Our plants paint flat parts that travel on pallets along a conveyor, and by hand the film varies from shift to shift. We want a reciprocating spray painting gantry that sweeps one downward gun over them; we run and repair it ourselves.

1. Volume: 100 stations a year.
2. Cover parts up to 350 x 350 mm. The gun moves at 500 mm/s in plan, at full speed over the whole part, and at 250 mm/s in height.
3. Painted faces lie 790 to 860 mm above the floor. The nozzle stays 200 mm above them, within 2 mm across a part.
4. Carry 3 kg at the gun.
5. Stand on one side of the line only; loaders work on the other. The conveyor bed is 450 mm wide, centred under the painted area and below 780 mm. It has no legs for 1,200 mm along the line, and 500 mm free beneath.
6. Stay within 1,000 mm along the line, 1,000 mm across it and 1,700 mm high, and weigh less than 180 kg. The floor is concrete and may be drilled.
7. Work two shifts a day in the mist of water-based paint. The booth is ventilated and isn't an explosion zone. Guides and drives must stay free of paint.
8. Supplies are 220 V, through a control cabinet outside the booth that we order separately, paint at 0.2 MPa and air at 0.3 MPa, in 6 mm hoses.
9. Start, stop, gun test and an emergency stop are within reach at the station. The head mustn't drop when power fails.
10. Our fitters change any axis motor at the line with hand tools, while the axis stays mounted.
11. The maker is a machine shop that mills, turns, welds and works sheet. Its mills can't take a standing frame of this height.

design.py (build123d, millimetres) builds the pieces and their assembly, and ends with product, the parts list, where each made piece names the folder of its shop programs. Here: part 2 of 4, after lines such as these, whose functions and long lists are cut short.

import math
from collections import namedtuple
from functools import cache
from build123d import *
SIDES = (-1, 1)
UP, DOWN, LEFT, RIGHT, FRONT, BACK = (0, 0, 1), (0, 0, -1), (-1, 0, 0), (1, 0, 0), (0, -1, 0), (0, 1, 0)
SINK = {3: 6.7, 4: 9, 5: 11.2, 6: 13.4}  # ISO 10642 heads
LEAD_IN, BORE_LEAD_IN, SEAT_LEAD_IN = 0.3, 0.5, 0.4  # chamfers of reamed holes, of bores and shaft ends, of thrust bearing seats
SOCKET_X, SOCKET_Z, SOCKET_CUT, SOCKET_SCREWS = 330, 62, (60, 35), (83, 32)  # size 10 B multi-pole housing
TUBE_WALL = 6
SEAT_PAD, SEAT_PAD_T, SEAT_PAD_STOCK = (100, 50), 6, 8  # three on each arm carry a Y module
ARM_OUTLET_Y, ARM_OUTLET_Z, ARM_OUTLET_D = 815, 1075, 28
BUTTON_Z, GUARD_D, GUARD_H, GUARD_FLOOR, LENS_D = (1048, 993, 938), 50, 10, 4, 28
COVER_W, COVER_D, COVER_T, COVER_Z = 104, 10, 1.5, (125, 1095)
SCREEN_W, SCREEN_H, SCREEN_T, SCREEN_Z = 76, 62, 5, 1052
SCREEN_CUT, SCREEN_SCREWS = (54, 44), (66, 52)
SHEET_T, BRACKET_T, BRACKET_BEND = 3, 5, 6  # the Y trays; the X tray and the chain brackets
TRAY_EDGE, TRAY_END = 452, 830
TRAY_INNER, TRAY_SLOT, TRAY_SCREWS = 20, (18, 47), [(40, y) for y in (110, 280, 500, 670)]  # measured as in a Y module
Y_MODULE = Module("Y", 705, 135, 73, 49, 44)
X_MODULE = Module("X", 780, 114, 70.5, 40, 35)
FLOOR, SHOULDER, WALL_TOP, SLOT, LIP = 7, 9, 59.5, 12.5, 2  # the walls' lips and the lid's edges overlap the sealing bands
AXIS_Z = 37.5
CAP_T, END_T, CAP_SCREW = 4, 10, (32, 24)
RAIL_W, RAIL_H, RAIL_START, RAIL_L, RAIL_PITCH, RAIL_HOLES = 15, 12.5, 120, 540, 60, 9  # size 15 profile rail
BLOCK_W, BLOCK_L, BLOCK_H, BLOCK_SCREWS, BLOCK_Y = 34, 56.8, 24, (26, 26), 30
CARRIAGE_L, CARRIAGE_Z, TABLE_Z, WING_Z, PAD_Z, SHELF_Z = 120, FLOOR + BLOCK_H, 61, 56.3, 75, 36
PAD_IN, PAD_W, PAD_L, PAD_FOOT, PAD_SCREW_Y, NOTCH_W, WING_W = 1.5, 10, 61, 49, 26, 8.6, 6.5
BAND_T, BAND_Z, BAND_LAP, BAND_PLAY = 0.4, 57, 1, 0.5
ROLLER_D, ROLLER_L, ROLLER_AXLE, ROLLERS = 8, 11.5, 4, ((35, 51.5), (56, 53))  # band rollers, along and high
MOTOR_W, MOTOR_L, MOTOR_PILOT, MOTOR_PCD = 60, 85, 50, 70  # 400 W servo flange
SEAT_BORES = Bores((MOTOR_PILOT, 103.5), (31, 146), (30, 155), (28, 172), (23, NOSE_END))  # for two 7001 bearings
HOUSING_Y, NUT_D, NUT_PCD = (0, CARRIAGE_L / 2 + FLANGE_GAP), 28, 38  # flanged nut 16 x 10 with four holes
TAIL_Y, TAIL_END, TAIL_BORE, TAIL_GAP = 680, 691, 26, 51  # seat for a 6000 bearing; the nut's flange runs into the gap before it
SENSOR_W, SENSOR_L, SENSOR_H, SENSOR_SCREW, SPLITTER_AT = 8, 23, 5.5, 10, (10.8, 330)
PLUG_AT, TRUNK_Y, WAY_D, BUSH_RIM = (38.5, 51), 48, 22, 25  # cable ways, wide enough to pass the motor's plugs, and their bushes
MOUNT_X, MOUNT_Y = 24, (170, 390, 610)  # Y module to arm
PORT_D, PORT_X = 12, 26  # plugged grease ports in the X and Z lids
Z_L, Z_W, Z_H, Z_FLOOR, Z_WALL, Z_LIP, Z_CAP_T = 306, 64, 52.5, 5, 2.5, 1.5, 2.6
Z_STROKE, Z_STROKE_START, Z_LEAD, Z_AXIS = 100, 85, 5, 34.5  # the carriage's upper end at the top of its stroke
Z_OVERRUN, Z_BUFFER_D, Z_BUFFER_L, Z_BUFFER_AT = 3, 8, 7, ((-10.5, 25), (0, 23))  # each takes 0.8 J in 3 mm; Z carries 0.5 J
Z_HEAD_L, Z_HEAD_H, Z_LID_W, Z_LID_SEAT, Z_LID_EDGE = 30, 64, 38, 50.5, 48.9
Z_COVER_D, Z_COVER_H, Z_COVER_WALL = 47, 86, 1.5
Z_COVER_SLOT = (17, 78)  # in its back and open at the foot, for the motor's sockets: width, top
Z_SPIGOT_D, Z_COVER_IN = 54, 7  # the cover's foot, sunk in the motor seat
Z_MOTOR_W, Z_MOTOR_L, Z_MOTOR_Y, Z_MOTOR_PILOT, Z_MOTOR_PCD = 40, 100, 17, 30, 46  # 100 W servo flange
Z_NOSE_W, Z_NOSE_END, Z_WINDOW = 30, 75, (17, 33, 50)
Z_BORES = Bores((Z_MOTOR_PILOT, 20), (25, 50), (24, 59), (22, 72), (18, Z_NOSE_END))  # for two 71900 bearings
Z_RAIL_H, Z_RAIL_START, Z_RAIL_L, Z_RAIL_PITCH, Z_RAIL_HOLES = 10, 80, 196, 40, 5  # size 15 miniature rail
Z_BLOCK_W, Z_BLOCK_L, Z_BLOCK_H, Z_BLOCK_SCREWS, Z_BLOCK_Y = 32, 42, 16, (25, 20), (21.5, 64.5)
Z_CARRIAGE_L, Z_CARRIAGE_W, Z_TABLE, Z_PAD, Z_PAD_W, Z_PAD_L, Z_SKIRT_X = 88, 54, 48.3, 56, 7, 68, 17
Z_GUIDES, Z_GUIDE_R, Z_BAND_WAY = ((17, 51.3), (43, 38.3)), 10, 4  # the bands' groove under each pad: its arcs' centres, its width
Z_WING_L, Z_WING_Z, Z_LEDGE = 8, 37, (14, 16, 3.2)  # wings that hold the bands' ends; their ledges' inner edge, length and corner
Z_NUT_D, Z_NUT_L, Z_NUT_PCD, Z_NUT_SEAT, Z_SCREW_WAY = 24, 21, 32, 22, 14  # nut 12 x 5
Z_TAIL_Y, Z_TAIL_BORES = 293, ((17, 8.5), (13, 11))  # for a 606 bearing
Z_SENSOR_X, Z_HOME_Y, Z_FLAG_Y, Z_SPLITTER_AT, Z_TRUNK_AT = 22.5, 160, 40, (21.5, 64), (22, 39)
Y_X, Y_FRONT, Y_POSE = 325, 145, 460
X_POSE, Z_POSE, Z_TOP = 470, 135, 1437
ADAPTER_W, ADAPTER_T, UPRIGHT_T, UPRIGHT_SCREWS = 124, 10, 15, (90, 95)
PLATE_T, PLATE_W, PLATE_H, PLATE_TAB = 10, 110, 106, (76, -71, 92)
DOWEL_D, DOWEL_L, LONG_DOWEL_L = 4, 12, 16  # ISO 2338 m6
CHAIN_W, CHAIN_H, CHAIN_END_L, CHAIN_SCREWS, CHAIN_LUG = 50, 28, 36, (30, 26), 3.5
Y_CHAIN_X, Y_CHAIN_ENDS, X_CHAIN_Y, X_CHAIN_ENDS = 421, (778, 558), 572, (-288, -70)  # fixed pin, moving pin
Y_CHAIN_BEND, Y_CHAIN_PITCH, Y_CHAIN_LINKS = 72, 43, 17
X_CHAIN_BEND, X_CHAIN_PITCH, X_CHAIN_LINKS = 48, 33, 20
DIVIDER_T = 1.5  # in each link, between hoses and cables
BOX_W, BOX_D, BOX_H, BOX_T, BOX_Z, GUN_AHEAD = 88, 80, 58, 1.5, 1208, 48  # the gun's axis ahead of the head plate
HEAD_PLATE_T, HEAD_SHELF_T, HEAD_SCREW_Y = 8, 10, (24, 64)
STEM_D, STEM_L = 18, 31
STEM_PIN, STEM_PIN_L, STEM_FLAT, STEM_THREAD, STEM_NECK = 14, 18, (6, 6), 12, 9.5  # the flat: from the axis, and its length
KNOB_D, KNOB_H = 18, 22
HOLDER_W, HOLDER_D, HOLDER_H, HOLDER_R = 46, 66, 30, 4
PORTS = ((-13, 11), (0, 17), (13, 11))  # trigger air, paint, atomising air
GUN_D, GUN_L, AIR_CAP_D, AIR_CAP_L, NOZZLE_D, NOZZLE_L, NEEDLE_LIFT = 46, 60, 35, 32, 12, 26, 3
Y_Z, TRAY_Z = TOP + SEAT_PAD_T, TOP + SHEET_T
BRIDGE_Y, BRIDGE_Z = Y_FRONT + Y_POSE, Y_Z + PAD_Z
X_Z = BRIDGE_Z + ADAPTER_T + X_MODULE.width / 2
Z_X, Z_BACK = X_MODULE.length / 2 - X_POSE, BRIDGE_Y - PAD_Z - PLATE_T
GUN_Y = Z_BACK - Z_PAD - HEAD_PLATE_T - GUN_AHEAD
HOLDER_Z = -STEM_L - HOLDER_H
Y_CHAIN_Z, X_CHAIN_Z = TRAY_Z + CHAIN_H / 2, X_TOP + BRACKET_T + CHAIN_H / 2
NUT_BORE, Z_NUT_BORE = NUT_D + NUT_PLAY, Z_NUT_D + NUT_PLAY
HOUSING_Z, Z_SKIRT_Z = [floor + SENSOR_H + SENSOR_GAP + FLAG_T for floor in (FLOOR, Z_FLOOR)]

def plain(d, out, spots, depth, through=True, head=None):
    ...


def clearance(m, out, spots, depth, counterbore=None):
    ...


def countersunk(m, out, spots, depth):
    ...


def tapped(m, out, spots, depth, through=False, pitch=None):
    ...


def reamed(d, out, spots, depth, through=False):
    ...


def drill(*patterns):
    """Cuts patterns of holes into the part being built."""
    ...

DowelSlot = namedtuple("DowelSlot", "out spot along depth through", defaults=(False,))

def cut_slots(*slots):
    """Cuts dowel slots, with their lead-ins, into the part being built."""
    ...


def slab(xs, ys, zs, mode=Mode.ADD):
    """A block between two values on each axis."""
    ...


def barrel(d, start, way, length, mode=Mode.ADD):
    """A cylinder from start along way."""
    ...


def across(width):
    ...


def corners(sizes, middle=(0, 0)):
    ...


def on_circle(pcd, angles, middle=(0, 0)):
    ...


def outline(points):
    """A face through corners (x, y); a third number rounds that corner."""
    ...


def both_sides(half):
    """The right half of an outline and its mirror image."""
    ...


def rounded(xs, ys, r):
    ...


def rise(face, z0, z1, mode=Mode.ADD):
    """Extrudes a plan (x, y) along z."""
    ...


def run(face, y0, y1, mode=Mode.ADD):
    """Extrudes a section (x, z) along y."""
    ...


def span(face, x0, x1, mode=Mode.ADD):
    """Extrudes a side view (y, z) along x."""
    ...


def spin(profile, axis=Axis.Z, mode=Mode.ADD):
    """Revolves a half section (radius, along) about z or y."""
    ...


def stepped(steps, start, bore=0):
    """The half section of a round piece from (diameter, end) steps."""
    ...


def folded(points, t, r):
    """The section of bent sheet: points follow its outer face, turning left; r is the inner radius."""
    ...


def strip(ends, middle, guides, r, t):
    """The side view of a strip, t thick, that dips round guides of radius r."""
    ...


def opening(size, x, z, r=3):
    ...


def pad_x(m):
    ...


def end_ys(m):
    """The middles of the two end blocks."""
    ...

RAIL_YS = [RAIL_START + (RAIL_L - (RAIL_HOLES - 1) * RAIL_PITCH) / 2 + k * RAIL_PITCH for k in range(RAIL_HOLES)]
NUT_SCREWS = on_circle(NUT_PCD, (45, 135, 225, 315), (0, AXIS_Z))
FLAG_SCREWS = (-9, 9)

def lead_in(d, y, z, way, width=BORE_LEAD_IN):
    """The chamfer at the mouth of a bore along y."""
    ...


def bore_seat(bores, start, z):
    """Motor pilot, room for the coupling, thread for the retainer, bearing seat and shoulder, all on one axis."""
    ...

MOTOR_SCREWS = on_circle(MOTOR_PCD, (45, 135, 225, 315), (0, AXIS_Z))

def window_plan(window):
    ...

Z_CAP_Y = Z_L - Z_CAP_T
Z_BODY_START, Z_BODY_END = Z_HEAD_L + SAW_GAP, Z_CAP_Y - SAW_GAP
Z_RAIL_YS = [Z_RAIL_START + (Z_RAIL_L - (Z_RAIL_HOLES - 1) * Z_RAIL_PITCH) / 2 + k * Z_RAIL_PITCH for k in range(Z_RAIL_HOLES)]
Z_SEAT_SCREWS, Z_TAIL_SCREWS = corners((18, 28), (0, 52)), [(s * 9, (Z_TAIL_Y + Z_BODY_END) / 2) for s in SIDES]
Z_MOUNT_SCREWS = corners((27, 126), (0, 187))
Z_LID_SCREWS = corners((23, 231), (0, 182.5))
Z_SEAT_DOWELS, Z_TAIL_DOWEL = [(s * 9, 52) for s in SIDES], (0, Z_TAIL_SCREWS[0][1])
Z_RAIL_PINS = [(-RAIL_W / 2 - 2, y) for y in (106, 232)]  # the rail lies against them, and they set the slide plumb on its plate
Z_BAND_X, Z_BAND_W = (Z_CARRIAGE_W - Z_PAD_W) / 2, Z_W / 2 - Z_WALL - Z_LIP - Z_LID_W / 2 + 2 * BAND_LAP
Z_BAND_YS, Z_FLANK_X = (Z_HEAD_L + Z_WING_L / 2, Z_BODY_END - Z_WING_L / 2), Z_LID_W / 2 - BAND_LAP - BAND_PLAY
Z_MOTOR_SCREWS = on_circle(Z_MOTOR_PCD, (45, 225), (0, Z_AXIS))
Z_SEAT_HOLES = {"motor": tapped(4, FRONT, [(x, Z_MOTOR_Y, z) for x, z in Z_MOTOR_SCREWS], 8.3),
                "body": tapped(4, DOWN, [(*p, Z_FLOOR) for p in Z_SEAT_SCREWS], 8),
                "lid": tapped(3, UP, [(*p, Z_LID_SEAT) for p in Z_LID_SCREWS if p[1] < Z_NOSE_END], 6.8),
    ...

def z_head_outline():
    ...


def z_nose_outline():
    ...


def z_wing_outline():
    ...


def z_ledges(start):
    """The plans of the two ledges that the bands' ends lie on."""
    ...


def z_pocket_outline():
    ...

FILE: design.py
def make_z_motor_seat():
    with BuildPart() as part:
        run(z_head_outline(), 0, Z_HEAD_L)
        run(z_wing_outline(), Z_HEAD_L, Z_HEAD_L + Z_WING_L)
        run(z_nose_outline(), Z_HEAD_L + Z_WING_L, Z_NOSE_END)
        for ledge in z_ledges(Z_HEAD_L):
            rise(ledge, Z_TABLE, Z_LID_SEAT, Mode.SUBTRACT)
        barrel(Z_SPIGOT_D, (0, 0, Z_AXIS), BACK, Z_COVER_IN, Mode.SUBTRACT)
        lead_in(Z_SPIGOT_D, 0, Z_AXIS, 1)
        run(z_pocket_outline(), 0, Z_MOTOR_Y, Mode.SUBTRACT)
        bore_seat(Z_BORES, Z_MOTOR_Y, Z_AXIS)
        rise(window_plan(Z_WINDOW), Z_AXIS, Z_LID_SEAT, Mode.SUBTRACT)  # for the coupling's clamp screws
        drill(*Z_SEAT_HOLES.values())
    return part.part


Z_COVER_R, Z_SPIGOT_R, Z_COVER_TOP = Z_COVER_D / 2, (Z_SPIGOT_D - 0.1) / 2, 2
Z_COVER_PROFILE = [(0, Z_COVER_H), (Z_COVER_R - 1, Z_COVER_H), (Z_COVER_R, Z_COVER_H - 1), (Z_COVER_R, 0, 0.4), (Z_SPIGOT_R, 0),
                   (Z_SPIGOT_R, 0.5 - Z_COVER_IN), (Z_SPIGOT_R - 0.5, -Z_COVER_IN),
                   (Z_COVER_R - Z_COVER_WALL, -Z_COVER_IN), (Z_COVER_R - Z_COVER_WALL, Z_COVER_H - Z_COVER_TOP), (0, Z_COVER_H - Z_COVER_TOP)]


def z_cover_slot():
    return rounded(across(Z_COVER_SLOT[0]), (-3 * Z_COVER_IN, Z_COVER_SLOT[1]), 5.2)


def make_z_motor_cover():
    """It slides down over the motor's round body; the rib with the sockets stands out through the slot."""
    with BuildPart() as part:
        spin(Z_COVER_PROFILE)
        run(z_cover_slot(), -Z_SPIGOT_D / 2, 0, Mode.SUBTRACT)
    return part.part


Z_TAIL_HOLES = {"body": tapped(4, DOWN, [(*p, Z_FLOOR) for p in Z_TAIL_SCREWS], 8),
                "dowel": reamed(4, DOWN, [(*Z_TAIL_DOWEL, Z_FLOOR)], 7.5),
                "lid": tapped(3, UP, [(*p, Z_LID_SEAT) for p in Z_LID_SCREWS if p[1] > Z_TAIL_Y], 6.8),
                "bands": tapped(3, UP, [(s * Z_BAND_X, Z_BAND_YS[1], Z_TABLE) for s in SIDES], 7),
                "buffer": tapped(3, FRONT, [(Z_BUFFER_AT[1][0], Z_TAIL_Y, Z_BUFFER_AT[1][1])], 6)}


def z_cap_outline():
    return rounded(across(Z_W), (0, Z_H), 1.5)


def make_z_tail_support():
    """End cap and housing of the floating bearing in one."""
    with BuildPart() as part:
        run(z_cap_outline(), Z_CAP_Y, Z_L)
        run(z_wing_outline(), Z_TAIL_Y, Z_CAP_Y)
        for ledge in z_ledges(Z_CAP_Y - Z_LEDGE[1]):
            rise(ledge, Z_TABLE, Z_LID_SEAT, Mode.SUBTRACT)
        for d, depth in Z_TAIL_BORES:
            barrel(d, (0, Z_TAIL_Y, Z_AXIS), BACK, depth, Mode.SUBTRACT)
        lead_in(Z_TAIL_BORES[0][0], Z_TAIL_Y, Z_AXIS, 1)
        drill(*Z_TAIL_HOLES.values())
    return part.part


Z_CARRIAGE_Z = Z_FLOOR + Z_BLOCK_H
Z_NUT_SCREWS = on_circle(Z_NUT_PCD, (30, 150, 210, 330), (0, Z_AXIS))
Z_PAD_SCREWS = [(s * Z_BAND_X, y) for s in SIDES for y in HEAD_SCREW_Y]
Z_PAD_YS = [Z_CARRIAGE_L / 2 + y for y in across(Z_PAD_L)]
Z_CARRIAGE_HOLES = {"blocks": clearance(3, UP, [(*p, Z_TABLE) for y in Z_BLOCK_Y for p in corners(Z_BLOCK_SCREWS, (0, y))], Z_TABLE - Z_CARRIAGE_Z,
                                        (6, Z_TABLE - Z_CARRIAGE_Z - 3)),
                    "pads": tapped(4, UP, [(*p, Z_PAD) for p in Z_PAD_SCREWS], 9.5),
                    "nut": tapped(4, BACK, [(x, Z_CARRIAGE_L, z) for x, z in Z_NUT_SCREWS], 7.5),
                    "flag": tapped(3, DOWN, [(Z_SENSOR_X, Z_FLAG_Y + y, Z_SKIRT_Z) for y in FLAG_SCREWS], 6)}


def make_z_carriage():
    """Carriage and nut housing in one; a skirt on one side carries the sensor flag, and a band slides through a groove under each pad."""
    x, groove = Z_CARRIAGE_W / 2, strip((-2, Z_CARRIAGE_L + 2), Z_CARRIAGE_L / 2, Z_GUIDES, Z_GUIDE_R, Z_BAND_WAY)
    with BuildPart() as part:
        slab(across(Z_CARRIAGE_W), (0, Z_CARRIAGE_L), (Z_CARRIAGE_Z, Z_TABLE))
        for s in SIDES:
            slab((s * (x - Z_PAD_W), s * x), Z_PAD_YS, (Z_TABLE, Z_PAD))
            span(groove, *sorted((s * Z_FLANK_X, s * x)), Mode.SUBTRACT)
        slab((Z_SKIRT_X, x), (0, Z_CARRIAGE_L), (Z_SKIRT_Z, Z_CARRIAGE_Z))
        barrel(Z_SCREW_WAY, (0, 0, Z_AXIS), BACK, Z_CARRIAGE_L, Mode.SUBTRACT)
        barrel(Z_NUT_BORE, (0, Z_CARRIAGE_L, Z_AXIS), FRONT, Z_NUT_SEAT, Mode.SUBTRACT)
        lead_in(Z_NUT_BORE, Z_CARRIAGE_L, Z_AXIS, -1)
        drill(*Z_CARRIAGE_HOLES.values())
    return part.part


# ======== Between the modules

UPRIGHT_FEET = [(x, UPRIGHT_T / 2) for x in (-28, 0, 28)]
ADAPTER_HOLES = {"carriage": clearance(5, UP, [(*p, ADAPTER_T) for p in corners((2 * pad_x(Y_MODULE), 2 * PAD_SCREW_Y))], ADAPTER_T, (9.5, 5.5)),
                 "dowel": reamed(4, DOWN, [(-pad_x(Y_MODULE), 0, 0)], 6.5),
                 "upright": countersunk(6, DOWN, [(*p, 0) for p in UPRIGHT_FEET], ADAPTER_T)}
ADAPTER_SLOT = DowelSlot(DOWN, (pad_x(Y_MODULE), 0, 0), RIGHT, ADAPTER_HOLES["dowel"].depth)


def adapter_plan():
    return rounded(across(ADAPTER_W + 2), across(CARRIAGE_L), 3)


def make_bridge_adapter():
    """Lies on a Y carriage; the X module rests on it."""
    with BuildPart() as part:
        rise(adapter_plan(), 0, ADAPTER_T)
        drill(*ADAPTER_HOLES.values())
        cut_slots(ADAPTER_SLOT)
    return part.part


X_MOTOR_END = X_MODULE.length / 2 - Y_X
BRACKET_SCREWS, TRAY_SCREW_X = [(x, -26) for x in (28, 50)], 20
UPRIGHT_HOLES = {"module": clearance(6, BACK, [(x, UPRIGHT_T, z) for x, z in corners(UPRIGHT_SCREWS)], UPRIGHT_T, (11, 3.5)),
                 "cables": plain(WAY_D, BACK, [(X_MOTOR_END - PLUG_AT[1], UPRIGHT_T, PLUG_AT[0]), (X_MOTOR_END - TRUNK_Y, UPRIGHT_T, 0)], UPRIGHT_T),
                 "chain bracket": tapped(5, BACK, [(s * x, UPRIGHT_T, z) for s in SIDES for x, z in BRACKET_SCREWS], UPRIGHT_T, True),
                 "feet": tapped(6, DOWN, [(*p, -X_MODULE.width / 2) for p in UPRIGHT_FEET], 11.5),
                 "tray": tapped(4, UP, [(x, UPRIGHT_T / 2, X_MODULE.width / 2) for x in (-TRAY_SCREW_X, 0)], 8)}


def upright_outline():
    return rounded(across(ADAPTER_W), across(X_MODULE.width), 1)


def make_bridge_upright():
    with BuildPart() as part:
        run(upright_outline(), 0, UPRIGHT_T)
        drill(*UPRIGHT_HOLES.values())
    return part.part


X_BRACKET_X, X_BRACKET_FOOT, X_BRACKET_SCREWS = (-18, 8), (64, 115), [(s * 22, 82) for s in SIDES]  # the foot: width, top
PLATE_OUTLINE = both_sides([(PLATE_TAB[0] / 2, PLATE_TAB[1], 2), (PLATE_TAB[0] / 2, -PLATE_H / 2, 6.5), (PLATE_W / 2, -PLATE_H / 2, 2),
                            (PLATE_W / 2, PLATE_H / 2, 2), (PLATE_TAB[0] / 2, PLATE_H / 2, 6.5), (PLATE_TAB[0] / 2, PLATE_TAB[2], 2)])
UPPER_SLIDE_PIN, LOWER_SLIDE_PIN = [(-x, 0, Z_TOP - y - X_Z) for x, y in Z_RAIL_PINS]
PLATE_HOLES = {"carriage": clearance(5, FRONT, [(x, 0, z) for x, z in corners((2 * PAD_SCREW_Y, 2 * pad_x(X_MODULE)))], PLATE_T, (9.5, 5.5)),
               "dowel": reamed(4, BACK, [(0, PLATE_T, -pad_x(X_MODULE))], 6.5),
               "slide": tapped(5, FRONT, [(x, 0, Z_TOP - y - X_Z) for x, y in Z_MOUNT_SCREWS], PLATE_T, True),
               "slide pin": reamed(4, FRONT, [LOWER_SLIDE_PIN], PLATE_T, True),
               "chain bracket": tapped(5, BACK, [(x, PLATE_T, z) for x, z in X_BRACKET_SCREWS], PLATE_T, True)}
PLATE_SLOTS = {"dowel": DowelSlot(BACK, (0, PLATE_T, pad_x(X_MODULE)), UP, PLATE_HOLES["dowel"].depth),
               "slide pin": DowelSlot(FRONT, UPPER_SLIDE_PIN, UP, 8)}


def make_cross_plate():
    """Joins the Z slide to the X carriage."""
    with BuildPart() as part:
        run(outline(PLATE_OUTLINE), 0, PLATE_T)
        drill(*PLATE_HOLES.values())
        cut_slots(*PLATE_SLOTS.values())
    return part.part


TRAY_CHAIN_X, TRAY_CHAIN_Y = Y_CHAIN_X - Y_X, Y_CHAIN_ENDS[0] - Y_FRONT
Y_TRAY_HOLES = [clearance(4, UP, [(*p, 0) for p in TRAY_SCREWS], SHEET_T), plain(BUSH_RIM + 1, UP, [(*PLUG_AT, 0)], SHEET_T),
                clearance(4, UP, [(TRAY_CHAIN_X + s * CHAIN_SCREWS[0] / 2, TRAY_CHAIN_Y + CHAIN_SCREWS[1], 0) for s in SIDES], SHEET_T)]


def make_y_tray():
    """Lies on the arm, notched round the seat pads and their welds, and carries the chain; the left one is turned over."""
    with BuildPart() as part:
        rise(rounded((TRAY_INNER, TRAY_EDGE - Y_X), (0, TRAY_END - Y_FRONT), 2), -SHEET_T, 0)
        for y in MOUNT_Y:
            rise(opening([size + 14 for size in SEAT_PAD], 0, y), -SHEET_T, 0, Mode.SUBTRACT)
        rise(rounded((TRAY_CHAIN_X - TRAY_SLOT[0] / 2, TRAY_CHAIN_X + TRAY_SLOT[0] / 2), (TRAY_CHAIN_Y, TRAY_CHAIN_Y + TRAY_SLOT[1]), 4), -SHEET_T, 0,
             Mode.SUBTRACT)
        drill(*Y_TRAY_HOLES)
    return part.part


X_TRAY_HOLES = [clearance(4, UP, [(s * Y_X + x, UPRIGHT_T / 2, BRACKET_T) for s in SIDES for x in (-TRAY_SCREW_X, 0)], BRACKET_T),
                tapped(4, UP, [(X_CHAIN_ENDS[0] - CHAIN_SCREWS[1], X_CHAIN_Y - BRIDGE_Y + s * CHAIN_SCREWS[0] / 2, BRACKET_T) for s in SIDES],
                       BRACKET_T,
                       True)]


def make_x_tray():
    with BuildPart() as part:
        rise(rounded(across(X_MODULE.length - 2 * CAP_T), (-WALL_TOP + 2, UPRIGHT_T), 2), 0, BRACKET_T)
        drill(*X_TRAY_HOLES)
    return part.part


Y_SHELF_Z = Y_CHAIN_Z + 2 * Y_CHAIN_BEND - CHAIN_H / 2 - X_Z
Y_SHELF_Y, Y_BRACKET_Z = Y_CHAIN_ENDS[1] + CHAIN_H / 2 - BRIDGE_Y, (-41, -13)


def y_bracket_holes(side):
    return [clearance(5, BACK, [(side * x, UPRIGHT_T + BRACKET_T, z) for x, z in BRACKET_SCREWS], BRACKET_T),
            tapped(4, UP, [(side * TRAY_CHAIN_X + s * CHAIN_SCREWS[0] / 2, Y_CHAIN_ENDS[1] + CHAIN_SCREWS[1] - BRIDGE_Y, Y_SHELF_Z) for s in SIDES],
                   BRACKET_T, True)]


def make_y_chain_bracket(side):
    """Reaches out from the back of the upright, under the chain's moving end."""
    back, xs = UPRIGHT_T + BRACKET_T, sorted(side * (TRAY_CHAIN_X + x) for x in across(CHAIN_W))
    with BuildPart() as part:
        span(folded([(back, Y_BRACKET_Z[0]), (back, Y_SHELF_Z), (Y_SHELF_Y, Y_SHELF_Z)], BRACKET_T, BRACKET_BEND), *xs)
        slab((side * (BRACKET_SCREWS[0][0] - 10), side * TRAY_CHAIN_X), (UPRIGHT_T, back), Y_BRACKET_Z)
        drill(*y_bracket_holes(side))
    return part.part


def make_left_chain_bracket():
    return make_y_chain_bracket(-1)


def make_right_chain_bracket():
    return make_y_chain_bracket(1)


X_SHELF_Z, X_BRACKET_Z = X_CHAIN_Z + 2 * X_CHAIN_BEND - CHAIN_H / 2 - X_Z, 73
X_SHELF_X, X_SHELF_Y = X_CHAIN_ENDS[1] - CHAIN_END_L - Z_X, [X_CHAIN_Y - Z_BACK + y for y in across(CHAIN_W)]
X_BRACKET_HOLES = [clearance(5, BACK, [(x, PLATE_T + BRACKET_T, z) for x, z in X_BRACKET_SCREWS], BRACKET_T),
                   tapped(4, UP, [(X_CHAIN_ENDS[1] - CHAIN_SCREWS[1] - Z_X, X_CHAIN_Y - Z_BACK + s * CHAIN_SCREWS[0] / 2, X_SHELF_Z) for s in SIDES],
                          BRACKET_T, True)]


def make_x_chain_bracket():
    """Rises from the cross plate to the chain's moving end."""
    with BuildPart() as part:
        span(folded([(X_SHELF_Y[1], X_SHELF_Z), (PLATE_T, X_SHELF_Z), (PLATE_T, X_BRACKET_Z)], BRACKET_T, BRACKET_BEND), *X_BRACKET_X)
        slab(across(X_BRACKET_FOOT[0]), (PLATE_T, PLATE_T + BRACKET_T), (X_BRACKET_Z, X_BRACKET_FOOT[1]))
        slab((X_SHELF_X, X_BRACKET_X[0]), X_SHELF_Y, (X_SHELF_Z - BRACKET_T, X_SHELF_Z))
        drill(*X_BRACKET_HOLES)
    return part.part


# ======== Spray head

HEAD_PLATE_H = Z_TOP - Z_POSE - BOX_Z
SHELF_SCREWS = [(x, HEAD_SHELF_T / 2 + 1) for x in (-21, -7, 7, 21)]
HEAD_PLATE_HOLES = {"carriage": countersunk(4, FRONT, [(x, GUN_AHEAD, HEAD_PLATE_H - y) for x, y in Z_PAD_SCREWS], HEAD_PLATE_T),
                    "shelf": countersunk(4, BACK, [(x, GUN_AHEAD + HEAD_PLATE_T, z) for x, z in SHELF_SCREWS], HEAD_PLATE_T)}
HEAD_PLATE_W = Z_CARRIAGE_W + 6


def head_plate_outline():
    return rounded(across(HEAD_PLATE_W), (0, HEAD_PLATE_H), 2)


def make_head_plate():
    with BuildPart() as part:
        run(head_plate_outline(), GUN_AHEAD, GUN_AHEAD + HEAD_PLATE_T)
        drill(*HEAD_PLATE_HOLES.values())
    return part.part


BOX_FRONT, BOX_PLAY = GUN_AHEAD - BOX_D, 0.8
SHELF_Z0, SHELF_Z1 = 1, HEAD_SHELF_T + 1
HEAD_SHELF_HOLES = [plain(STEM_THREAD + 0.2, UP, [(0, 0, SHELF_Z1)], HEAD_SHELF_T),
                    plain(8, UP, [(*p, SHELF_Z1) for p in PORTS], HEAD_SHELF_T, head=9.5),
                    tapped(4, BACK, [(x, GUN_AHEAD, z) for x, z in SHELF_SCREWS], 9.5)]


def head_shelf_plan():
    inset = BOX_T + BOX_PLAY
    return rounded(across(BOX_W - 2 * inset), (BOX_FRONT + inset, GUN_AHEAD), 1)


def make_head_shelf():
    """The floor of the head box; it carries the stem."""
    with BuildPart() as part:
        rise(head_shelf_plan(), SHELF_Z0, SHELF_Z1)
        drill(*HEAD_SHELF_HOLES)
    return part.part


BOX_RELIEF = 2 * BOX_T + 0.2  # each wall's bend ends this far inside the next wall's face
BOX_HOLES = [clearance(6, UP, [(0, 0, BOX_H)], BOX_T)]


def make_head_box():
    """Top, front and sides, folded from one blank; the front has two short wings that close the corners."""
    x = BOX_W / 2
    with BuildPart() as part:
        run(folded([(x, 0), (x, BOX_H), (-x, BOX_H), (-x, 0)], BOX_T, BOX_T), BOX_FRONT + BOX_RELIEF, GUN_AHEAD - BOX_PLAY)
        span(folded([(0, BOX_H), (BOX_FRONT, BOX_H), (BOX_FRONT, 0)], BOX_T, BOX_T), *across(BOX_W - 2 * BOX_RELIEF))
        slab(across(BOX_W), (BOX_FRONT, BOX_FRONT + BOX_T), (0, BOX_H - BOX_RELIEF))
        for s in SIDES:
            slab((s * x, s * (x - BOX_T)), (BOX_FRONT + BOX_T + 0.2, BOX_FRONT + BOX_RELIEF), (0, BOX_H - BOX_RELIEF))
        drill(*BOX_HOLES)
    return part.part


STEM_THREAD_END, STEM_STUD = SHELF_Z1 + 11, 12
STEM_SET_Z = -STEM_L - STEM_PIN_L / 2
STEM_TOP, STEM_FOOT = BOX_H + STEM_STUD, -STEM_L - STEM_PIN_L
STEM_PIN_R, STEM_FLAT_Z = (STEM_PIN - 0.05) / 2, [STEM_SET_Z + z for z in across(STEM_FLAT[1])]
STEM_UPPER = [(2.3, STEM_TOP), (3, STEM_TOP - 0.7), (3, BOX_H - BOX_T), (STEM_NECK / 2, BOX_H - BOX_T), (STEM_NECK / 2, STEM_THREAD_END),
              (STEM_THREAD / 2, STEM_THREAD_END - (STEM_THREAD - STEM_NECK) / 2), (STEM_THREAD / 2, SHELF_Z0), (STEM_D / 2, SHELF_Z0)]
STEM_LOWER = [(STEM_PIN_R - 0.5, STEM_FOOT), (STEM_PIN_R, STEM_FOOT + 0.5), (STEM_PIN_R, -STEM_L), (STEM_D / 2, -STEM_L)]


def make_stem():
    """The gun sprays a round cone, so its holder doesn't turn: a set screw on the sunk flat holds it, with the ports under the shelf's holes."""
    with BuildPart() as part:
        spin([(0, STEM_TOP), *STEM_UPPER, *STEM_LOWER[::-1], (0, STEM_FOOT)])
        slab((-STEM_D / 2, -STEM_FLAT[0]), across(STEM_D), STEM_FLAT_Z, Mode.SUBTRACT)
    return part.part


KNOB_PROFILE = [(0, 0), (KNOB_D / 2 - 0.5, 0), (KNOB_D / 2, 0.5), (KNOB_D / 2, KNOB_H - 2), (KNOB_D / 2 - 2, KNOB_H), (0, KNOB_H)]
KNOB_HOLES = [tapped(6, DOWN, [(0, 0, 0)], STEM_STUD + 2)]


def make_knob():
    """Clamps the head box on the stem."""
    with BuildPart() as part:
        spin(KNOB_PROFILE)
        drill(*KNOB_HOLES)
    return part.part


GUN_SCREWS = [(s * 12, -12) for s in SIDES]
HOLDER_HOLES = {"stem": reamed(STEM_PIN, UP, [(0, 0, -STEM_L)], STEM_PIN_L + 1),
                "fittings": tapped(5, UP, [(*p, -STEM_L) for p in PORTS], 6),
                "passages": plain(3, DOWN, [(*p, HOLDER_Z) for p in PORTS], HOLDER_H - 7, True, (5.7, 0.8)),
                "gun": clearance(4, UP, [(*p, -STEM_L) for p in GUN_SCREWS], HOLDER_H, (8, 6)),
                "set screw": tapped(5, LEFT, [(-HOLDER_W / 2, 0, STEM_SET_Z)], (HOLDER_W - STEM_PIN) / 2 + 1, True)}


def holder_plan():
    return rounded(across(HOLDER_W), across(HOLDER_D), HOLDER_R)


def make_gun_holder():
    """Manifold between the hoses and the gun; three O-rings seal the joint, and stay in their slightly smaller seats when the gun is off."""
    with BuildPart() as part:
        rise(holder_plan(), HOLDER_Z, -STEM_L)
        drill(*HOLDER_HOLES.values())
    return part.part


# ======== Bought parts

HEX_KEY = {"cap": {3: 2.5, 4: 3, 5: 4, 6: 5}, "low": {3: 2, 4: 2.5, 5: 3, 6: 4}, "set": {3: 1.5, 5: 2.5}}
SCREW_STANDARDS = {"Cap screw": "ISO4762", "Button screw": "ISO7380", "Sunk screw": "ISO10642", "Set screw": "ISO4026"}


def hexagon(flats):
    return outline(on_circle(flats / math.cos(math.pi / 6), range(0, 360, 60)))

def make_screw(kind, m, length):
    shank = [(0, -length), (0.39 * m, -length), (m / 2, 0.11 * m - length)]
    if kind == "Cap screw":
        r = {3: 5.5, 4: 7, 5: 8.5, 6: 10}[m] / 2
        head, key, socket = [(m / 2, 0), (r, 0), (r, 0.9 * m), (r - 0.1 * m, m), (0, m)], HEX_KEY["cap"][m], (0.45 * m, m)
    elif kind == "Button screw":
        head = [(m / 2, 0), (0.95 * m, 0), (0.95 * m, 0.08 * m), (0.7 * m, 0.42 * m, m / 2), (0.4 * m, 0.55 * m), (0, 0.55 * m)]
        key, socket = HEX_KEY["low"][m], (0.22 * m, 0.55 * m)
    elif kind == "Sunk screw":
        head, key, socket = [(m / 2, (m - SINK[m]) / 2), (SINK[m] / 2, 0), (0, 0)], HEX_KEY["low"][m], (-0.44 * m, 0)
    else:
        head, key, socket = [(m / 2, 0), (0, 0)], HEX_KEY["set"][m], (-0.5 * m, 0)
    with BuildPart() as part:
        spin(shank + head)
        rise(hexagon(key), *socket, Mode.SUBTRACT)
    return part.part


def make_round(profile, axis=Axis.Z):
    with BuildPart() as part:
        spin(profile, axis)
    return part.part


def make_shaft(steps, start):
    """A stepped shaft along y, with a lead-in at each end."""
    first, (r0, y0), *middle, (r1, y1), last = stepped(steps, start)
    c = BORE_LEAD_IN
    return make_round([first, (r0 - c, y0), (r0, y0 + c), *middle, (r1, y1 - c), (r1 - c, y1), last], Axis.Y)


def make_dowel(length):
    r = DOWEL_D / 2
    return make_round([(0, 0), (r - 0.4, 0), (r, 0.4), (r, length - 0.4), (r - 0.4, length), (0, length)])


def octagon(width, chamfer):
    return outline(both_sides([(width / 2 - chamfer, -width / 2), (width / 2, chamfer - width / 2), (width / 2, width / 2 - chamfer),
                               (width / 2 - chamfer, width / 2)]))


Servo = namedtuple("Servo", "width length flange pilot shaft reach rotor")
SERVO, Z_SERVO = Servo(MOTOR_W, MOTOR_L, 6, MOTOR_PILOT, 14, 30, 30), Servo(Z_MOTOR_W, Z_MOTOR_L, 5, Z_MOTOR_PILOT, 8, 25, 18)
ENCODER_L, Z_SERVO_D, SOCKET_RISE, Z_SOCKET_RIB = 20, 38, 3, (15, 24, (-92, -21))  # the rib: width, height from the axis, ends
POWER_D, ENCODER_D, BRAKE_D = 6, 5.5, 4.5  # cables
Plug = namedtuple("Plug", "name length width cable")
POWER_PLUG, ENCODER_PLUG, BRAKE_PLUG = Plug("Motor plug", 18, 13, POWER_D), Plug("Encoder plug", 14, 11, ENCODER_D), Plug("Brake plug", 12, 10, BRAKE_D)
PLUG_H, PLUG_NOSE, PLUG_ENTRY = 11, 4, 3


def sockets(servo):
    """The mouth of each socket of a motor: z looks out of it, x along the plug's cable. They stand on the middle of one side."""
    if servo is Z_SERVO:
        return {plug: Plane((0, y, -Z_SOCKET_RIB[1]), x_dir=RIGHT, z_dir=DOWN).location
                for plug, y in ((POWER_PLUG, -30), (BRAKE_PLUG, -46), (ENCODER_PLUG, -84))}
    return {plug: Plane((servo.width / 2 + SOCKET_RISE, y, 0), x_dir=way, z_dir=RIGHT).location
            for plug, y, way in ((POWER_PLUG, -17, FRONT), (ENCODER_PLUG, -77, BACK))}


def plug_nose(plug):
    """One corner is cut off as its key."""
    x, y = plug.length / 2 - 2.5, plug.width / 2 - 1.5
    with BuildPart() as part:
        rise(outline([(-x, -y), (x, -y), (x, y - 2), (x - 2, y), (-x, y)]), -PLUG_NOSE, 0)
    return part.part


def make_plug(plug):
    nose = plug_nose(plug)
    with BuildPart() as part:
        slab(across(plug.length), across(plug.width), (0, PLUG_H))
        barrel(plug.cable + 0.5, (plug.length / 2, 0, PLUG_H / 2), LEFT, PLUG_ENTRY, Mode.SUBTRACT)
        add(nose)
    return part.part


def make_servo(servo):
    """Its flange face is y = 0; the encoder sits at the rear, on Z behind the brake."""
    small, mouths = servo is Z_SERVO, [place * plug_nose(plug) for plug, place in sockets(servo).items()]
    with BuildPart() as part:
        if small:
            run(rounded(across(servo.width), across(servo.width), 5), -servo.flange, 0)
            barrel(Z_SERVO_D, (0, -servo.flange, 0), FRONT, servo.length - servo.flange)
            slab(across(Z_SOCKET_RIB[0]), Z_SOCKET_RIB[2], (0, -Z_SOCKET_RIB[1]))
        else:
            run(octagon(servo.width, 5), -servo.flange, 0)
            run(octagon(servo.width, 18), ENCODER_L - servo.length, -servo.flange)
            run(octagon(servo.width - 3, 17), -servo.length, ENCODER_L - servo.length)
            for plug, place in sockets(servo).items():
                slab((0, place.position.X), [place.position.Y + y for y in across(plug.length)], across(plug.width))
        barrel(servo.pilot - 0.03, (0, 0, 0), BACK, 2.5)
        add(mouths, mode=Mode.SUBTRACT)
        barrel(servo.rotor + 1, (0, -10, 0), FRONT, servo.length - 35, Mode.SUBTRACT)
        barrel(servo.shaft + 0.1, (0, 3, 0), FRONT, servo.length - 5, Mode.SUBTRACT)
        screws = [(x, -servo.flange, z - Z_AXIS) for x, z in Z_MOTOR_SCREWS] if small else [(x, -servo.flange, z - AXIS_Z) for x, z in MOTOR_SCREWS]
        drill(clearance(4 if small else 5, FRONT, screws, servo.flange))
    return part.part


def make_rotor(servo):
    return make_shaft([(servo.shaft, 25.1 - servo.length), (servo.rotor, -10.1), (servo.shaft, servo.reach)], 10 - servo.length)


def make_coupling(d, length, bores):
    hub = length / 2 - 1
    with BuildPart() as part:
        spin([(bores[0] / 2, 0), (d / 2, 0), (d / 2, hub), (d / 2 - 2, hub), (d / 2 - 2, hub + 2), (d / 2, hub + 2), (d / 2, length),
              (bores[1] / 2, length),
              (bores[1] / 2, hub + 1), *([(bores[0] / 2, hub + 1)] if bores[0] != bores[1] else [])], Axis.Y)
        for y in (hub / 2, length - hub / 2):
            barrel(d / 5, (d / 3, y, d / 2), DOWN, d / 3, Mode.SUBTRACT)
    return part.part


def make_ring(bore, d, width):
    return make_round(stepped([(d, width)], 0, bore))


def make_circlip(groove, d, t):
    """Open on one side, with a lug for the pliers at each end."""
    with BuildPart() as part:
        spin(stepped([(d, t)], 0, groove))
        rise(rounded((groove / 2, d / 2 + t), across(0.6 * groove), t / 2), 0, t)
        slab((0, d), across(0.12 * groove), (0, t), Mode.SUBTRACT)
    return part.part


def make_locknut(bore, d, nose, length):
    """Self-locking, and driven by a tube spanner from the motor's side; its nose bears on the inner ring only."""
    with BuildPart() as part:
        spin(stepped([(d, length - 1), (nose, length)], 0, bore), Axis.Y)
        for s in SIDES:
            slab((s * (d / 2 - 1.5), s * d), (0, length - 1), across(3), Mode.SUBTRACT)
    return part.part


COUPLING, Z_COUPLING = (119, 24), (32, 20)  # start, length
BEARING_W, Z_BEARING_W, LOCKNUT_L, Z_LOCKNUT_L = 8, 6, 8, 6
PAIR_Y, Z_PAIR_Y = SEAT_BORES.seat[1] - 2 * BEARING_W, Z_BORES.seat[1] - 2 * Z_BEARING_W
TAIL_BEARING, Z_TAIL_BEARING = (TAIL_Y + 1, 8), (Z_TAIL_Y + 2, 6)  # start, width
JOURNAL_END, Z_JOURNAL_END = sum(COUPLING) + 1, sum(Z_COUPLING) + 1  # where the locknut's thread begins
CLIP_T, Z_CLIP_T = 1, 0.7


def make_ball_screw():
    """The standard BK12 end: the M12 x 1 locknut, 10.9 inside, passes over the coupling's 10 mm journal."""
    end = sum(TAIL_BEARING)
    steps = [(10, JOURNAL_END), (12, SEAT_BORES.seat[1]), (16, TAIL_Y - 1), (13, TAIL_BEARING[0]), (10, end), (9.6, end + CLIP_T + 0.1), (10, end + 3)]
    return make_shaft(steps, COUPLING[0] + COUPLING[1] / 2 + 1)


def make_z_ball_screw():
    """The standard BK10 end: the M10 x 1 locknut, 8.9 inside, passes over the coupling's 8 mm journal."""
    end = sum(Z_TAIL_BEARING)
    steps = [(8, Z_JOURNAL_END), (10, Z_BORES.seat[1]), (12, Z_TAIL_Y), (9, Z_TAIL_BEARING[0]), (6, end), (5.7, end + Z_CLIP_T + 0.1), (6, end + 2)]
    return make_shaft(steps, Z_COUPLING[0] + Z_COUPLING[1] / 2 + 1)


NUT_FLANGE = 10


def make_ball_nut():
    """Its flange's seat is y = 0; a flat looks down, 5 mm above the sensors."""
    with BuildPart() as part:
        spin(stepped([(NUT_D - 0.03, 0), (48, NUT_FLANGE)], -47, 16.1), Axis.Y)
        for s in SIDES:
            slab(across(48), (0, NUT_FLANGE), (s * 20, s * 25), Mode.SUBTRACT)
        barrel(5, (NUT_PCD / 2, NUT_FLANGE, 0), BACK, 6)
        drill(clearance(5, BACK, [(x, NUT_FLANGE, z - AXIS_Z) for x, z in NUT_SCREWS], NUT_FLANGE))
    return part.part


def make_z_ball_nut():
    with BuildPart() as part:
        spin(stepped([(Z_NUT_D - 0.03, 0), (40, NUT_FLANGE)], -Z_NUT_L, 12.1), Axis.Y)
        for s in SIDES:
            slab(across(40), (0, NUT_FLANGE), (s * 15, s * 21), Mode.SUBTRACT)
        barrel(4, (0, NUT_FLANGE, 11), BACK, 4)
        drill(clearance(4, BACK, [(x, NUT_FLANGE, z - Z_AXIS) for x, z in Z_NUT_SCREWS], NUT_FLANGE))
    return part.part


def rail_section(height, play=0):
    x, waist = RAIL_W / 2 + play, RAIL_W / 2 - 1.5 + play
    return outline(both_sides([(x, 0), (x, height - 6), (waist, height - 4.5), (waist, height - 3.5), (x, height - 2), (x, height + play)]))


def rail_holes(z_slide):
    if z_slide:
        return plain(3.5, UP, [(0, y, Z_RAIL_H) for y in Z_RAIL_YS], Z_RAIL_H, True, (6, 4.5))
    return plain(4.5, UP, [(0, y, RAIL_H) for y in RAIL_YS], RAIL_H, True, (7.5, 5.3))


def make_rail(z_slide):
    height, start, length = (Z_RAIL_H, Z_RAIL_START, Z_RAIL_L) if z_slide else (RAIL_H, RAIL_START, RAIL_L)
    with BuildPart() as part:
        run(rail_section(height), start, start + length)
        drill(rail_holes(z_slide))
    return part.part


BLOCK_HOLES = tapped(4, UP, [(*p, BLOCK_H) for p in corners(BLOCK_SCREWS)], 6, True)
Z_BLOCK_HOLES = tapped(3, UP, [(*p, Z_BLOCK_H) for p in corners(Z_BLOCK_SCREWS)], 4, True)


def make_block(z_slide):
    """Steel body between two end seals; the large one has a grease nipple."""
    width, length, top = (Z_BLOCK_W, Z_BLOCK_L, Z_BLOCK_H) if z_slide else (BLOCK_W, BLOCK_L, BLOCK_H)
    rail, holes = (Z_RAIL_H, Z_BLOCK_HOLES) if z_slide else (RAIL_H, BLOCK_HOLES)
    with BuildPart() as part:
        slab(across(width), across(length - 16), (4.5, top))
        slab(across(width - 1), across(length), (4.5, top - 0.5))
        if not z_slide:
            barrel(5, (0, length / 2, top - 5.5), BACK, 4)
        run(rail_section(rail, 0.05), *across(length), Mode.SUBTRACT)
        drill(holes)
    return part.part


BUFFER_STUD = 4.5


def make_buffer(d, length):
    return make_round(stepped([(3, 0), (d, length)], -BUFFER_STUD))


SENSOR_HOLE = clearance(3, UP, [(0, SENSOR_SCREW, SENSOR_H)], SENSOR_H, (6, 2))
SPLITTER = (12, 24, SENSOR_H)
SPLITTER_HOLE = clearance(3, UP, [(0, 0, SPLITTER[2])], SPLITTER[2], (6, 2))


def make_sensor():
    """Its sensing face lies over the origin; the lead leaves toward +y."""
    with BuildPart() as part:
        slab(across(SENSOR_W), (-4, SENSOR_L - 4), (0, SENSOR_H))
        drill(SENSOR_HOLE)
    return part.part


def make_splitter():
    with BuildPart() as part:
        rise(rounded(across(SPLITTER[0]), across(SPLITTER[1]), 1.5), 0, SPLITTER[2])
        drill(SPLITTER_HOLE)
    return part.part


ROLLER_GAP, AXLE_STUD = 0.25, 5


def make_roller_axle():
    shoulder = ROLLER_L + 2 * ROLLER_GAP
    with BuildPart() as part:
        spin(stepped([(3, 0), (ROLLER_AXLE, shoulder), (6, shoulder + 1.5)], -AXLE_STUD))
        rise(hexagon(2), shoulder - 0.5, shoulder + 1.5, Mode.SUBTRACT)
    return part.part


def band_holes(m):
    return clearance(3, UP, [(0, y, BAND_Z + BAND_T) for y in end_ys(m)], BAND_T)


def make_band(m, carriage):
    """Wider than its slot, it lies under the lid's edge and the wall's lip, and runs over the outer rollers and under the inner ones.

    It is punched 0.3% short, which pulls it to 40 N: it sags 0.1 mm, and the aramid neither creeps nor swells in thinner.
    """
    with BuildPart() as part:
        span(strip((CAP_T + 0.5, m.length - CAP_T - 0.5), carriage, ROLLERS, ROLLER_D / 2, BAND_T), *across(SLOT + 2 * BAND_LAP))
        drill(band_holes(m))
    return part.part


Z_BAND_HOLES = clearance(3, UP, [(0, y, Z_TABLE + BAND_T) for y in Z_BAND_YS], BAND_T)


def make_z_band():
    """It hangs upright, so it is punched only 0.1% short."""
    with BuildPart() as part:
        span(strip((Z_HEAD_L + 0.5, Z_BODY_END - 0.5), Z_POSE + Z_CARRIAGE_L / 2, Z_GUIDES, Z_GUIDE_R, BAND_T), *across(Z_BAND_W))
        drill(Z_BAND_HOLES)
    return part.part


def make_port_plug():
    """Its rim lies on z = 0; a rib grips the lid."""
    return make_round(stepped([(PORT_D, -1.6), (PORT_D + 0.6, -0.8), (PORT_D, 0), (PORT_D + 2, 0.8)], -2.4))


CHEEK, CHEEK_GAP, CHAIN_PIN, CHAIN_BAR = 2, 0.2, 8, 2.5


def chain_cheeks(socket_at, pin_at, start, end):
    """The side plates of a link along x: outer ones with a socket at one end, inner ones with a pin at the other."""
    r, outer = CHAIN_H / 2, CHAIN_W / 2
    inner = outer - CHEEK - CHEEK_GAP
    for s in SIDES:
        slab((start, end), (s * outer, s * (inner - CHEEK)), across(CHAIN_H))
        if socket_at is not None:
            slab((socket_at, start), (s * outer, s * (outer - CHEEK)), across(CHAIN_H))
            barrel(CHAIN_H, (socket_at, s * outer, 0), (0, -s, 0), CHEEK)
            barrel(CHAIN_PIN + 0.2, (socket_at, s * outer, 0), (0, -s, 0), CHEEK, Mode.SUBTRACT)
        if pin_at is not None:
            slab((end, pin_at), (s * inner, s * (inner - CHEEK)), across(CHAIN_H))
            barrel(2 * r, (pin_at, s * inner, 0), (0, -s, 0), CHEEK)
            barrel(CHAIN_PIN, (pin_at, s * inner, 0), (0, s, 0), CHEEK)


def make_chain_link(pitch):
    web, bar = CHAIN_H / 2 + 0.5, 9
    with BuildPart() as part:
        chain_cheeks(0, pitch, web, pitch - web)
        for s in SIDES:
            slab((bar, pitch - bar), across(CHAIN_W - 2 * (CHEEK + CHEEK_GAP)), (s * CHAIN_H / 2, s * (CHAIN_H / 2 - CHAIN_BAR)))
        slab((bar + 3, pitch - bar - 3), across(DIVIDER_T), across(CHAIN_H - 2 * CHAIN_BAR))
    return part.part


def chain_end_holes(way):
    return clearance(4, (0, 0, -way), [(way * CHAIN_SCREWS[1], s * CHAIN_SCREWS[0] / 2, way * (CHAIN_H / 2 - CHAIN_LUG)) for s in SIDES], CHAIN_LUG)


def make_chain_end(way):
    """The fixed end (way -1) or the moving end (1): two screw lugs, and a bar to which the cables are tied."""
    web, r = CHAIN_H / 2 + 0.5, CHAIN_H / 2
    with BuildPart() as part:
        if way > 0:
            chain_cheeks(0, None, web, CHAIN_END_L)
        else:
            chain_cheeks(None, 0, -CHAIN_END_L, -web)
        slab((way * web, way * (web + 6)), across(CHAIN_W), (-way * r, -way * (r - CHAIN_BAR)))
        for s in SIDES:
            slab((way * web, way * CHAIN_END_L), (s * (TRAY_SLOT[0] / 2 + 1), s * CHAIN_W / 2), (way * r, way * (r - CHAIN_LUG)))
        drill(chain_end_holes(way))
    return part.part


BUTTON_BACK, BUTTON_D, BUTTON_THREAD, BUTTON_NUT_T = 28, 22, 14, 3.5
BUTTON_PLUG = (20, -BUTTON_THREAD)


def make_button():
    """One-piece 22 mm illuminated push button: in from the front, with a nut behind."""
    return make_round(stepped([BUTTON_PLUG, (BUTTON_D, GUARD_FLOOR), (LENS_D, GUARD_H - 0.5), (LENS_D - 3, GUARD_H + 0.5)], -BUTTON_BACK))


def make_emergency_stop():
    """A 40 mm mushroom head, which latches until it is turned; it mounts like the buttons."""
    return make_round(stepped([BUTTON_PLUG, (BUTTON_D, 0), (30, 8), (22, 16)], -BUTTON_BACK)[:-1] + [(20, 16), (20, 28, 6), (0, 28)])


def make_button_nut():
    with BuildPart() as part:
        rise(hexagon(27), 0, BUTTON_NUT_T)
        barrel(BUTTON_D, (0, 0, 0), UP, BUTTON_NUT_T, Mode.SUBTRACT)
    return part.part


SCREEN_BACK = 6
SCREEN_HOLES = tapped(3, BACK, [(x, 0, z) for x, z in corners(SCREEN_SCREWS)], SCREEN_T - 0.5, True)


def make_screen():
    with BuildPart() as part:
        run(opening((SCREEN_W, SCREEN_H), 0, 0), -SCREEN_T, 0)
        run(opening([size - 1 for size in SCREEN_CUT], 0, 0), 0, SCREEN_BACK)
        drill(SCREEN_HOLES)
    return part.part


SPACER_L = COVER_D - COVER_T
SPACER_HOLE = tapped(4, UP, [(0, 0, SPACER_L)], 6, True)


def make_spacer():
    with BuildPart() as part:
        rise(hexagon(7), 0, SPACER_L)
        barrel(4, (0, 0, 0), DOWN, TUBE_WALL)
        drill(SPACER_HOLE)
    return part.part


SOCKET_FLANGE, SOCKET_BACK = 4, 18
SOCKET_HOLES = clearance(4, BACK, [(x, SOCKET_FLANGE, z) for x, z in corners(SOCKET_SCREWS)], SOCKET_FLANGE)


def make_socket():
    with BuildPart() as part:
        run(opening((93, 43), 0, 0), 0, SOCKET_FLANGE)
        run(opening((73, 43), 0, 0), SOCKET_FLANGE, 28)
        run(opening([size - 1 for size in SOCKET_CUT], 0, 0), -SOCKET_BACK, 0)
        run(opening((62, 32), 0, 0), 12, 28, Mode.SUBTRACT)
        drill(SOCKET_HOLES)
    return part.part


UNION_BACK, FITTING_L, LUG_T, WASHER_T = 18, 16, 1, 0.6


def make_union():
    with BuildPart() as part:
        spin(stepped([(10.5, -BRACKET_T - 3), (12, 16)], -UNION_BACK, 4))
        rise(hexagon(14), 0, 4)
        barrel(4, (0, 0, 0), UP, 4, Mode.SUBTRACT)
    return part.part


def make_fitting():
    with BuildPart() as part:
        spin(stepped([(5, 0), (10, FITTING_L)], -4, 2.5))
        barrel(6, (0, 0, FITTING_L), DOWN, 12, Mode.SUBTRACT)
    return part.part


def make_bush(d, length):
    """A rubber sleeve that lines a cable way; its rim lies on z = 0, and two ribs grip the hole."""
    rib = d + 0.6
    return make_round(stepped([(d, 1 - length), (rib, 1.8 - length), (d, -1.4), (rib, -0.6), (d, 0), (d + BUSH_RIM - WAY_D, 1.5)], -length, d - 3.5))


def make_grommet():
    """Lines the outlet of an arm and grips the bundle."""
    rim = ARM_OUTLET_D + 3
    return make_round(stepped([(rim, -TUBE_WALL), (ARM_OUTLET_D, 0), (rim, 2)], -TUBE_WALL - 1.5, ARM_OUTLET_D - 4))


def make_earth_lug():
    with BuildPart() as part:
        rise(rounded((-5, 18), across(10), 4.5), 0, LUG_T)
        drill(clearance(5, UP, [(0, 0, LUG_T)], LUG_T))
    return part.part


def make_thin_nut():
    with BuildPart() as part:
        rise(hexagon(18), 0, 6)
        barrel(STEM_THREAD, (0, 0, 0), UP, 6, Mode.SUBTRACT)
    return part.part


def make_nut():
    with BuildPart() as part:
        rise(hexagon(8), 0, 4.7)
        barrel(5, (0, 0, 0), UP, 4.7, Mode.SUBTRACT)
    return part.part


def make_lock_nut():
    with BuildPart() as part:
        rise(hexagon(7), 0, 3.2)
        spin([(0, 3.2), (3.3, 3.2), (2.8, 5), (0, 5)])
        barrel(4, (0, 0, 0), UP, 5, Mode.SUBTRACT)
    return part.part


def make_o_ring():
    with BuildPart() as part:
        Torus(2.4, 0.5)
    return part.part


# The gun hangs from z = 0: an air cylinder on top, the needle's packing below it, then the paint chamber
CYLINDER_D, CYLINDER_L, PLUG_L, PISTON_Z, PISTON_L, NEEDLE_D, CHAMBER_D, NOZZLE_IN, ORIFICE = 24, 26, 4, -23, 4, 3, 7, 10, 1.2
GUN_TIP, AIR_ROOM = -GUN_L - AIR_CAP_L - NOZZLE_L, 28
FLUID_TIP_D, AIR_HOLE_D, FLUID_TUBE, AIR_TUBE = 2, 2.8, (4.8, 7.4), 9.4  # the ring of air round the tip, 3 mm2, is the narrowest place in its way
SPRING_Z = (PISTON_Z + PISTON_L, -PLUG_L)
GUN_HOLES = tapped(4, UP, [(*p, 0) for p in GUN_SCREWS], 8, True)


def make_gun_body():
    with BuildPart() as part:
        spin([(CYLINDER_D / 2, 0), (GUN_D / 2, 0), (GUN_D / 2, -GUN_L, 4), (NOZZLE_D / 2, -GUN_L), (NOZZLE_D / 2, NOZZLE_IN - GUN_L),
              (CHAMBER_D / 2, NOZZLE_IN - GUN_L),
              (CHAMBER_D / 2, -38), (NEEDLE_D / 2 + 0.03, -38), (NEEDLE_D / 2 + 0.03, -CYLINDER_L), (CYLINDER_D / 2, -CYLINDER_L)])
        for (x, y), z, inward in zip(PORTS, (1.5 - CYLINDER_L, -44, -GUN_L + 8), (8, 15, 6)):
            barrel(3, (x, y, 0), DOWN, 1.5 - z, Mode.SUBTRACT)
            barrel(2.8, (x, y, z), (-x, -y, 0), inward, Mode.SUBTRACT)
        x, y = PORTS[2]
        barrel(3, (x * 0.65, y * 0.65, -GUN_L), UP, 10, Mode.SUBTRACT)
        barrel(1.5, (0, -CYLINDER_D / 2 + 1, -8), FRONT, GUN_D / 2, Mode.SUBTRACT)  # vents the spring's room
        drill(GUN_HOLES)
    return part.part


def make_gun_plug():
    return make_round(stepped([(5, -PLUG_L), (CYLINDER_D, 0)], SPRING_Z[0] + NEEDLE_LIFT))


def make_air_cap():
    """It leads the atomising air into the air nozzle, which it holds."""
    end = -GUN_L - AIR_CAP_L
    return make_round([(AIR_ROOM / 2, -GUN_L), (AIR_CAP_D / 2, -GUN_L), (AIR_CAP_D / 2, end, 5), (NOZZLE_D / 2, end),
                       (NOZZLE_D / 2, end + 3), (AIR_ROOM / 2, end + 12)])


def make_air_nozzle():
    """Atomising air leaves through the ring gap round the fluid tip, and makes a round cone of mist."""
    top, face = 3 - GUN_L - AIR_CAP_L, GUN_TIP + 0.3
    return make_round([(AIR_TUBE / 2, top), (NOZZLE_D / 2, top), (NOZZLE_D / 2, face + 5), (AIR_HOLE_D / 2 + 1, face), (AIR_HOLE_D / 2, face),
                       (AIR_HOLE_D / 2, face + 0.5), (AIR_TUBE / 2, face + 6)])


def make_nozzle():
    top, (bore, tube) = NOZZLE_IN - GUN_L, FLUID_TUBE
    return make_round([(bore / 2, top), (NOZZLE_D / 2, top), (NOZZLE_D / 2, -GUN_L), (tube / 2, -GUN_L), (tube / 2, GUN_TIP + 7),
                       (FLUID_TIP_D / 2, GUN_TIP + 1), (FLUID_TIP_D / 2, GUN_TIP), (ORIFICE / 2, GUN_TIP), (ORIFICE / 2, GUN_TIP + 2),
                       (NEEDLE_D / 2, GUN_TIP + 4), (bore / 2, GUN_TIP + 8)])


def make_needle():
    """Needle and piston in one; its cone seats in the nozzle."""
    r = CYLINDER_D / 2 - 0.03
    return make_round([(0, GUN_TIP + 2), (ORIFICE / 2, GUN_TIP + 2), (NEEDLE_D / 2, GUN_TIP + 4), (NEEDLE_D / 2, PISTON_Z), (r, PISTON_Z),
                       (r, SPRING_Z[0]), (0, SPRING_Z[0])])


def make_needle_spring():
    return make_round(stepped([(12, SPRING_Z[1] - SPRING_Z[0])], 0, 9.6))


# ======== Where each copy goes, on which body, and in what order

PLACES, BODIES, JOINS, SCREWS = {}, {"frame": []}, [], {}
HERE, ALONG = Location(), Plane((0, 0, 0), x_dir=RIGHT, z_dir=BACK).location  # ALONG lays a round piece on a module's screw axis
Y_FRAMES = {s: Pos(s * Y_X, Y_FRONT, Y_Z) for s in SIDES}
X_FRAME = Plane((X_MODULE.length / 2, BRIDGE_Y, X_Z), x_dir=UP, z_dir=FRONT).location
Z_FRAME = Plane((Z_X, Z_BACK, Z_TOP), x_dir=LEFT, z_dir=FRONT).location
PLATE_FRAME, HEAD_FRAME = Pos(Z_X, Z_BACK, X_Z), Pos(Z_X, GUN_Y, BOX_Z)
GUN_FRAME = HEAD_FRAME * Pos(0, 0, HOLDER_Z)
HAND = {-1: "left", 1: "right"}


def point(frame, p):
    return (frame * Pos(*p)).position


def heading(frame, way):
    return [round(v, 6) for v in point(frame, way) - frame.position]


def facing(at, way):
    return Plane(at, z_dir=way).location


def put(piece, body, *places):
    """Adds copies of a piece to a body, and gives their names."""
    first = len(PLACES.setdefault(piece, []))
    PLACES[piece] += places
    names = [f"{piece}-{first + k + 1}" for k in range(len(places))]
    BODIES.setdefault(body, []).extend(names)
    return names


def step(names, way, travel, frame=HERE):
    return {"put": names, "from": heading(frame, way), "travel": travel}


def group(name, steps, way, travel, frame=HERE):
    return [{"group": name, "steps": steps}, step(["@" + name], way, travel, frame)]


def join(kind, firsts, seconds):
    JOINS.extend([a, b, kind] for a in firsts for b in seconds)


def screws(kind, m, length, body, frame, holes, lift=0, travel=40):
    """Drives a screw into each hole of a pattern; lift raises its head above the hole's mouth.

    On the modules and the head, screws, retainers, buffers and roller axles go in with thread-locking compound.
    """
    name = f"{kind} M{m}x{length}"
    SCREWS[name] = (kind, m, length)
    seat = Vector(holes.out) * (lift - (holes.head[1] if isinstance(holes.head, tuple) else 0))
    return step(put(name, body, *[frame * facing(Vector(p) + seat, holes.out) for p in holes.spots]), holes.out, length + travel, frame)


def dowels(body, frame, holes, into, depth, piece="Dowel"):
    names = put(piece, body, *[frame * facing(Vector(p) - Vector(holes.out) * depth, holes.out) for p in holes.spots])
    join("press", names, into)
    return step(names, holes.out, 20, frame)


def bushes(piece, body, frame, holes, into):
    names = put(piece, body, *[frame * facing(p, holes.out) for p in holes.spots])
    join("press", names, into)
    return step(names, holes.out, 30, frame)


def plug_in(body, motor, servo, into, way_in):
    steps = []
    for plug, place in sockets(servo).items():
        name = put(plug.name, body, motor * place)
        join("press", name, into)
        steps.append({"put": name, "path": [heading(motor * place, (0, 0, PLUG_NOSE + 1)), way_in]})
    return steps


def bearing(piece, still, turning, place, pressed_on=()):
    """Thrust bearings are clamped by retainer and nut."""
    outer, inner = put(f"{piece} outer ring", still, place * ALONG), put(f"{piece} inner ring", turning, place * ALONG)
    join("press", inner, pressed_on)
    return outer + inner
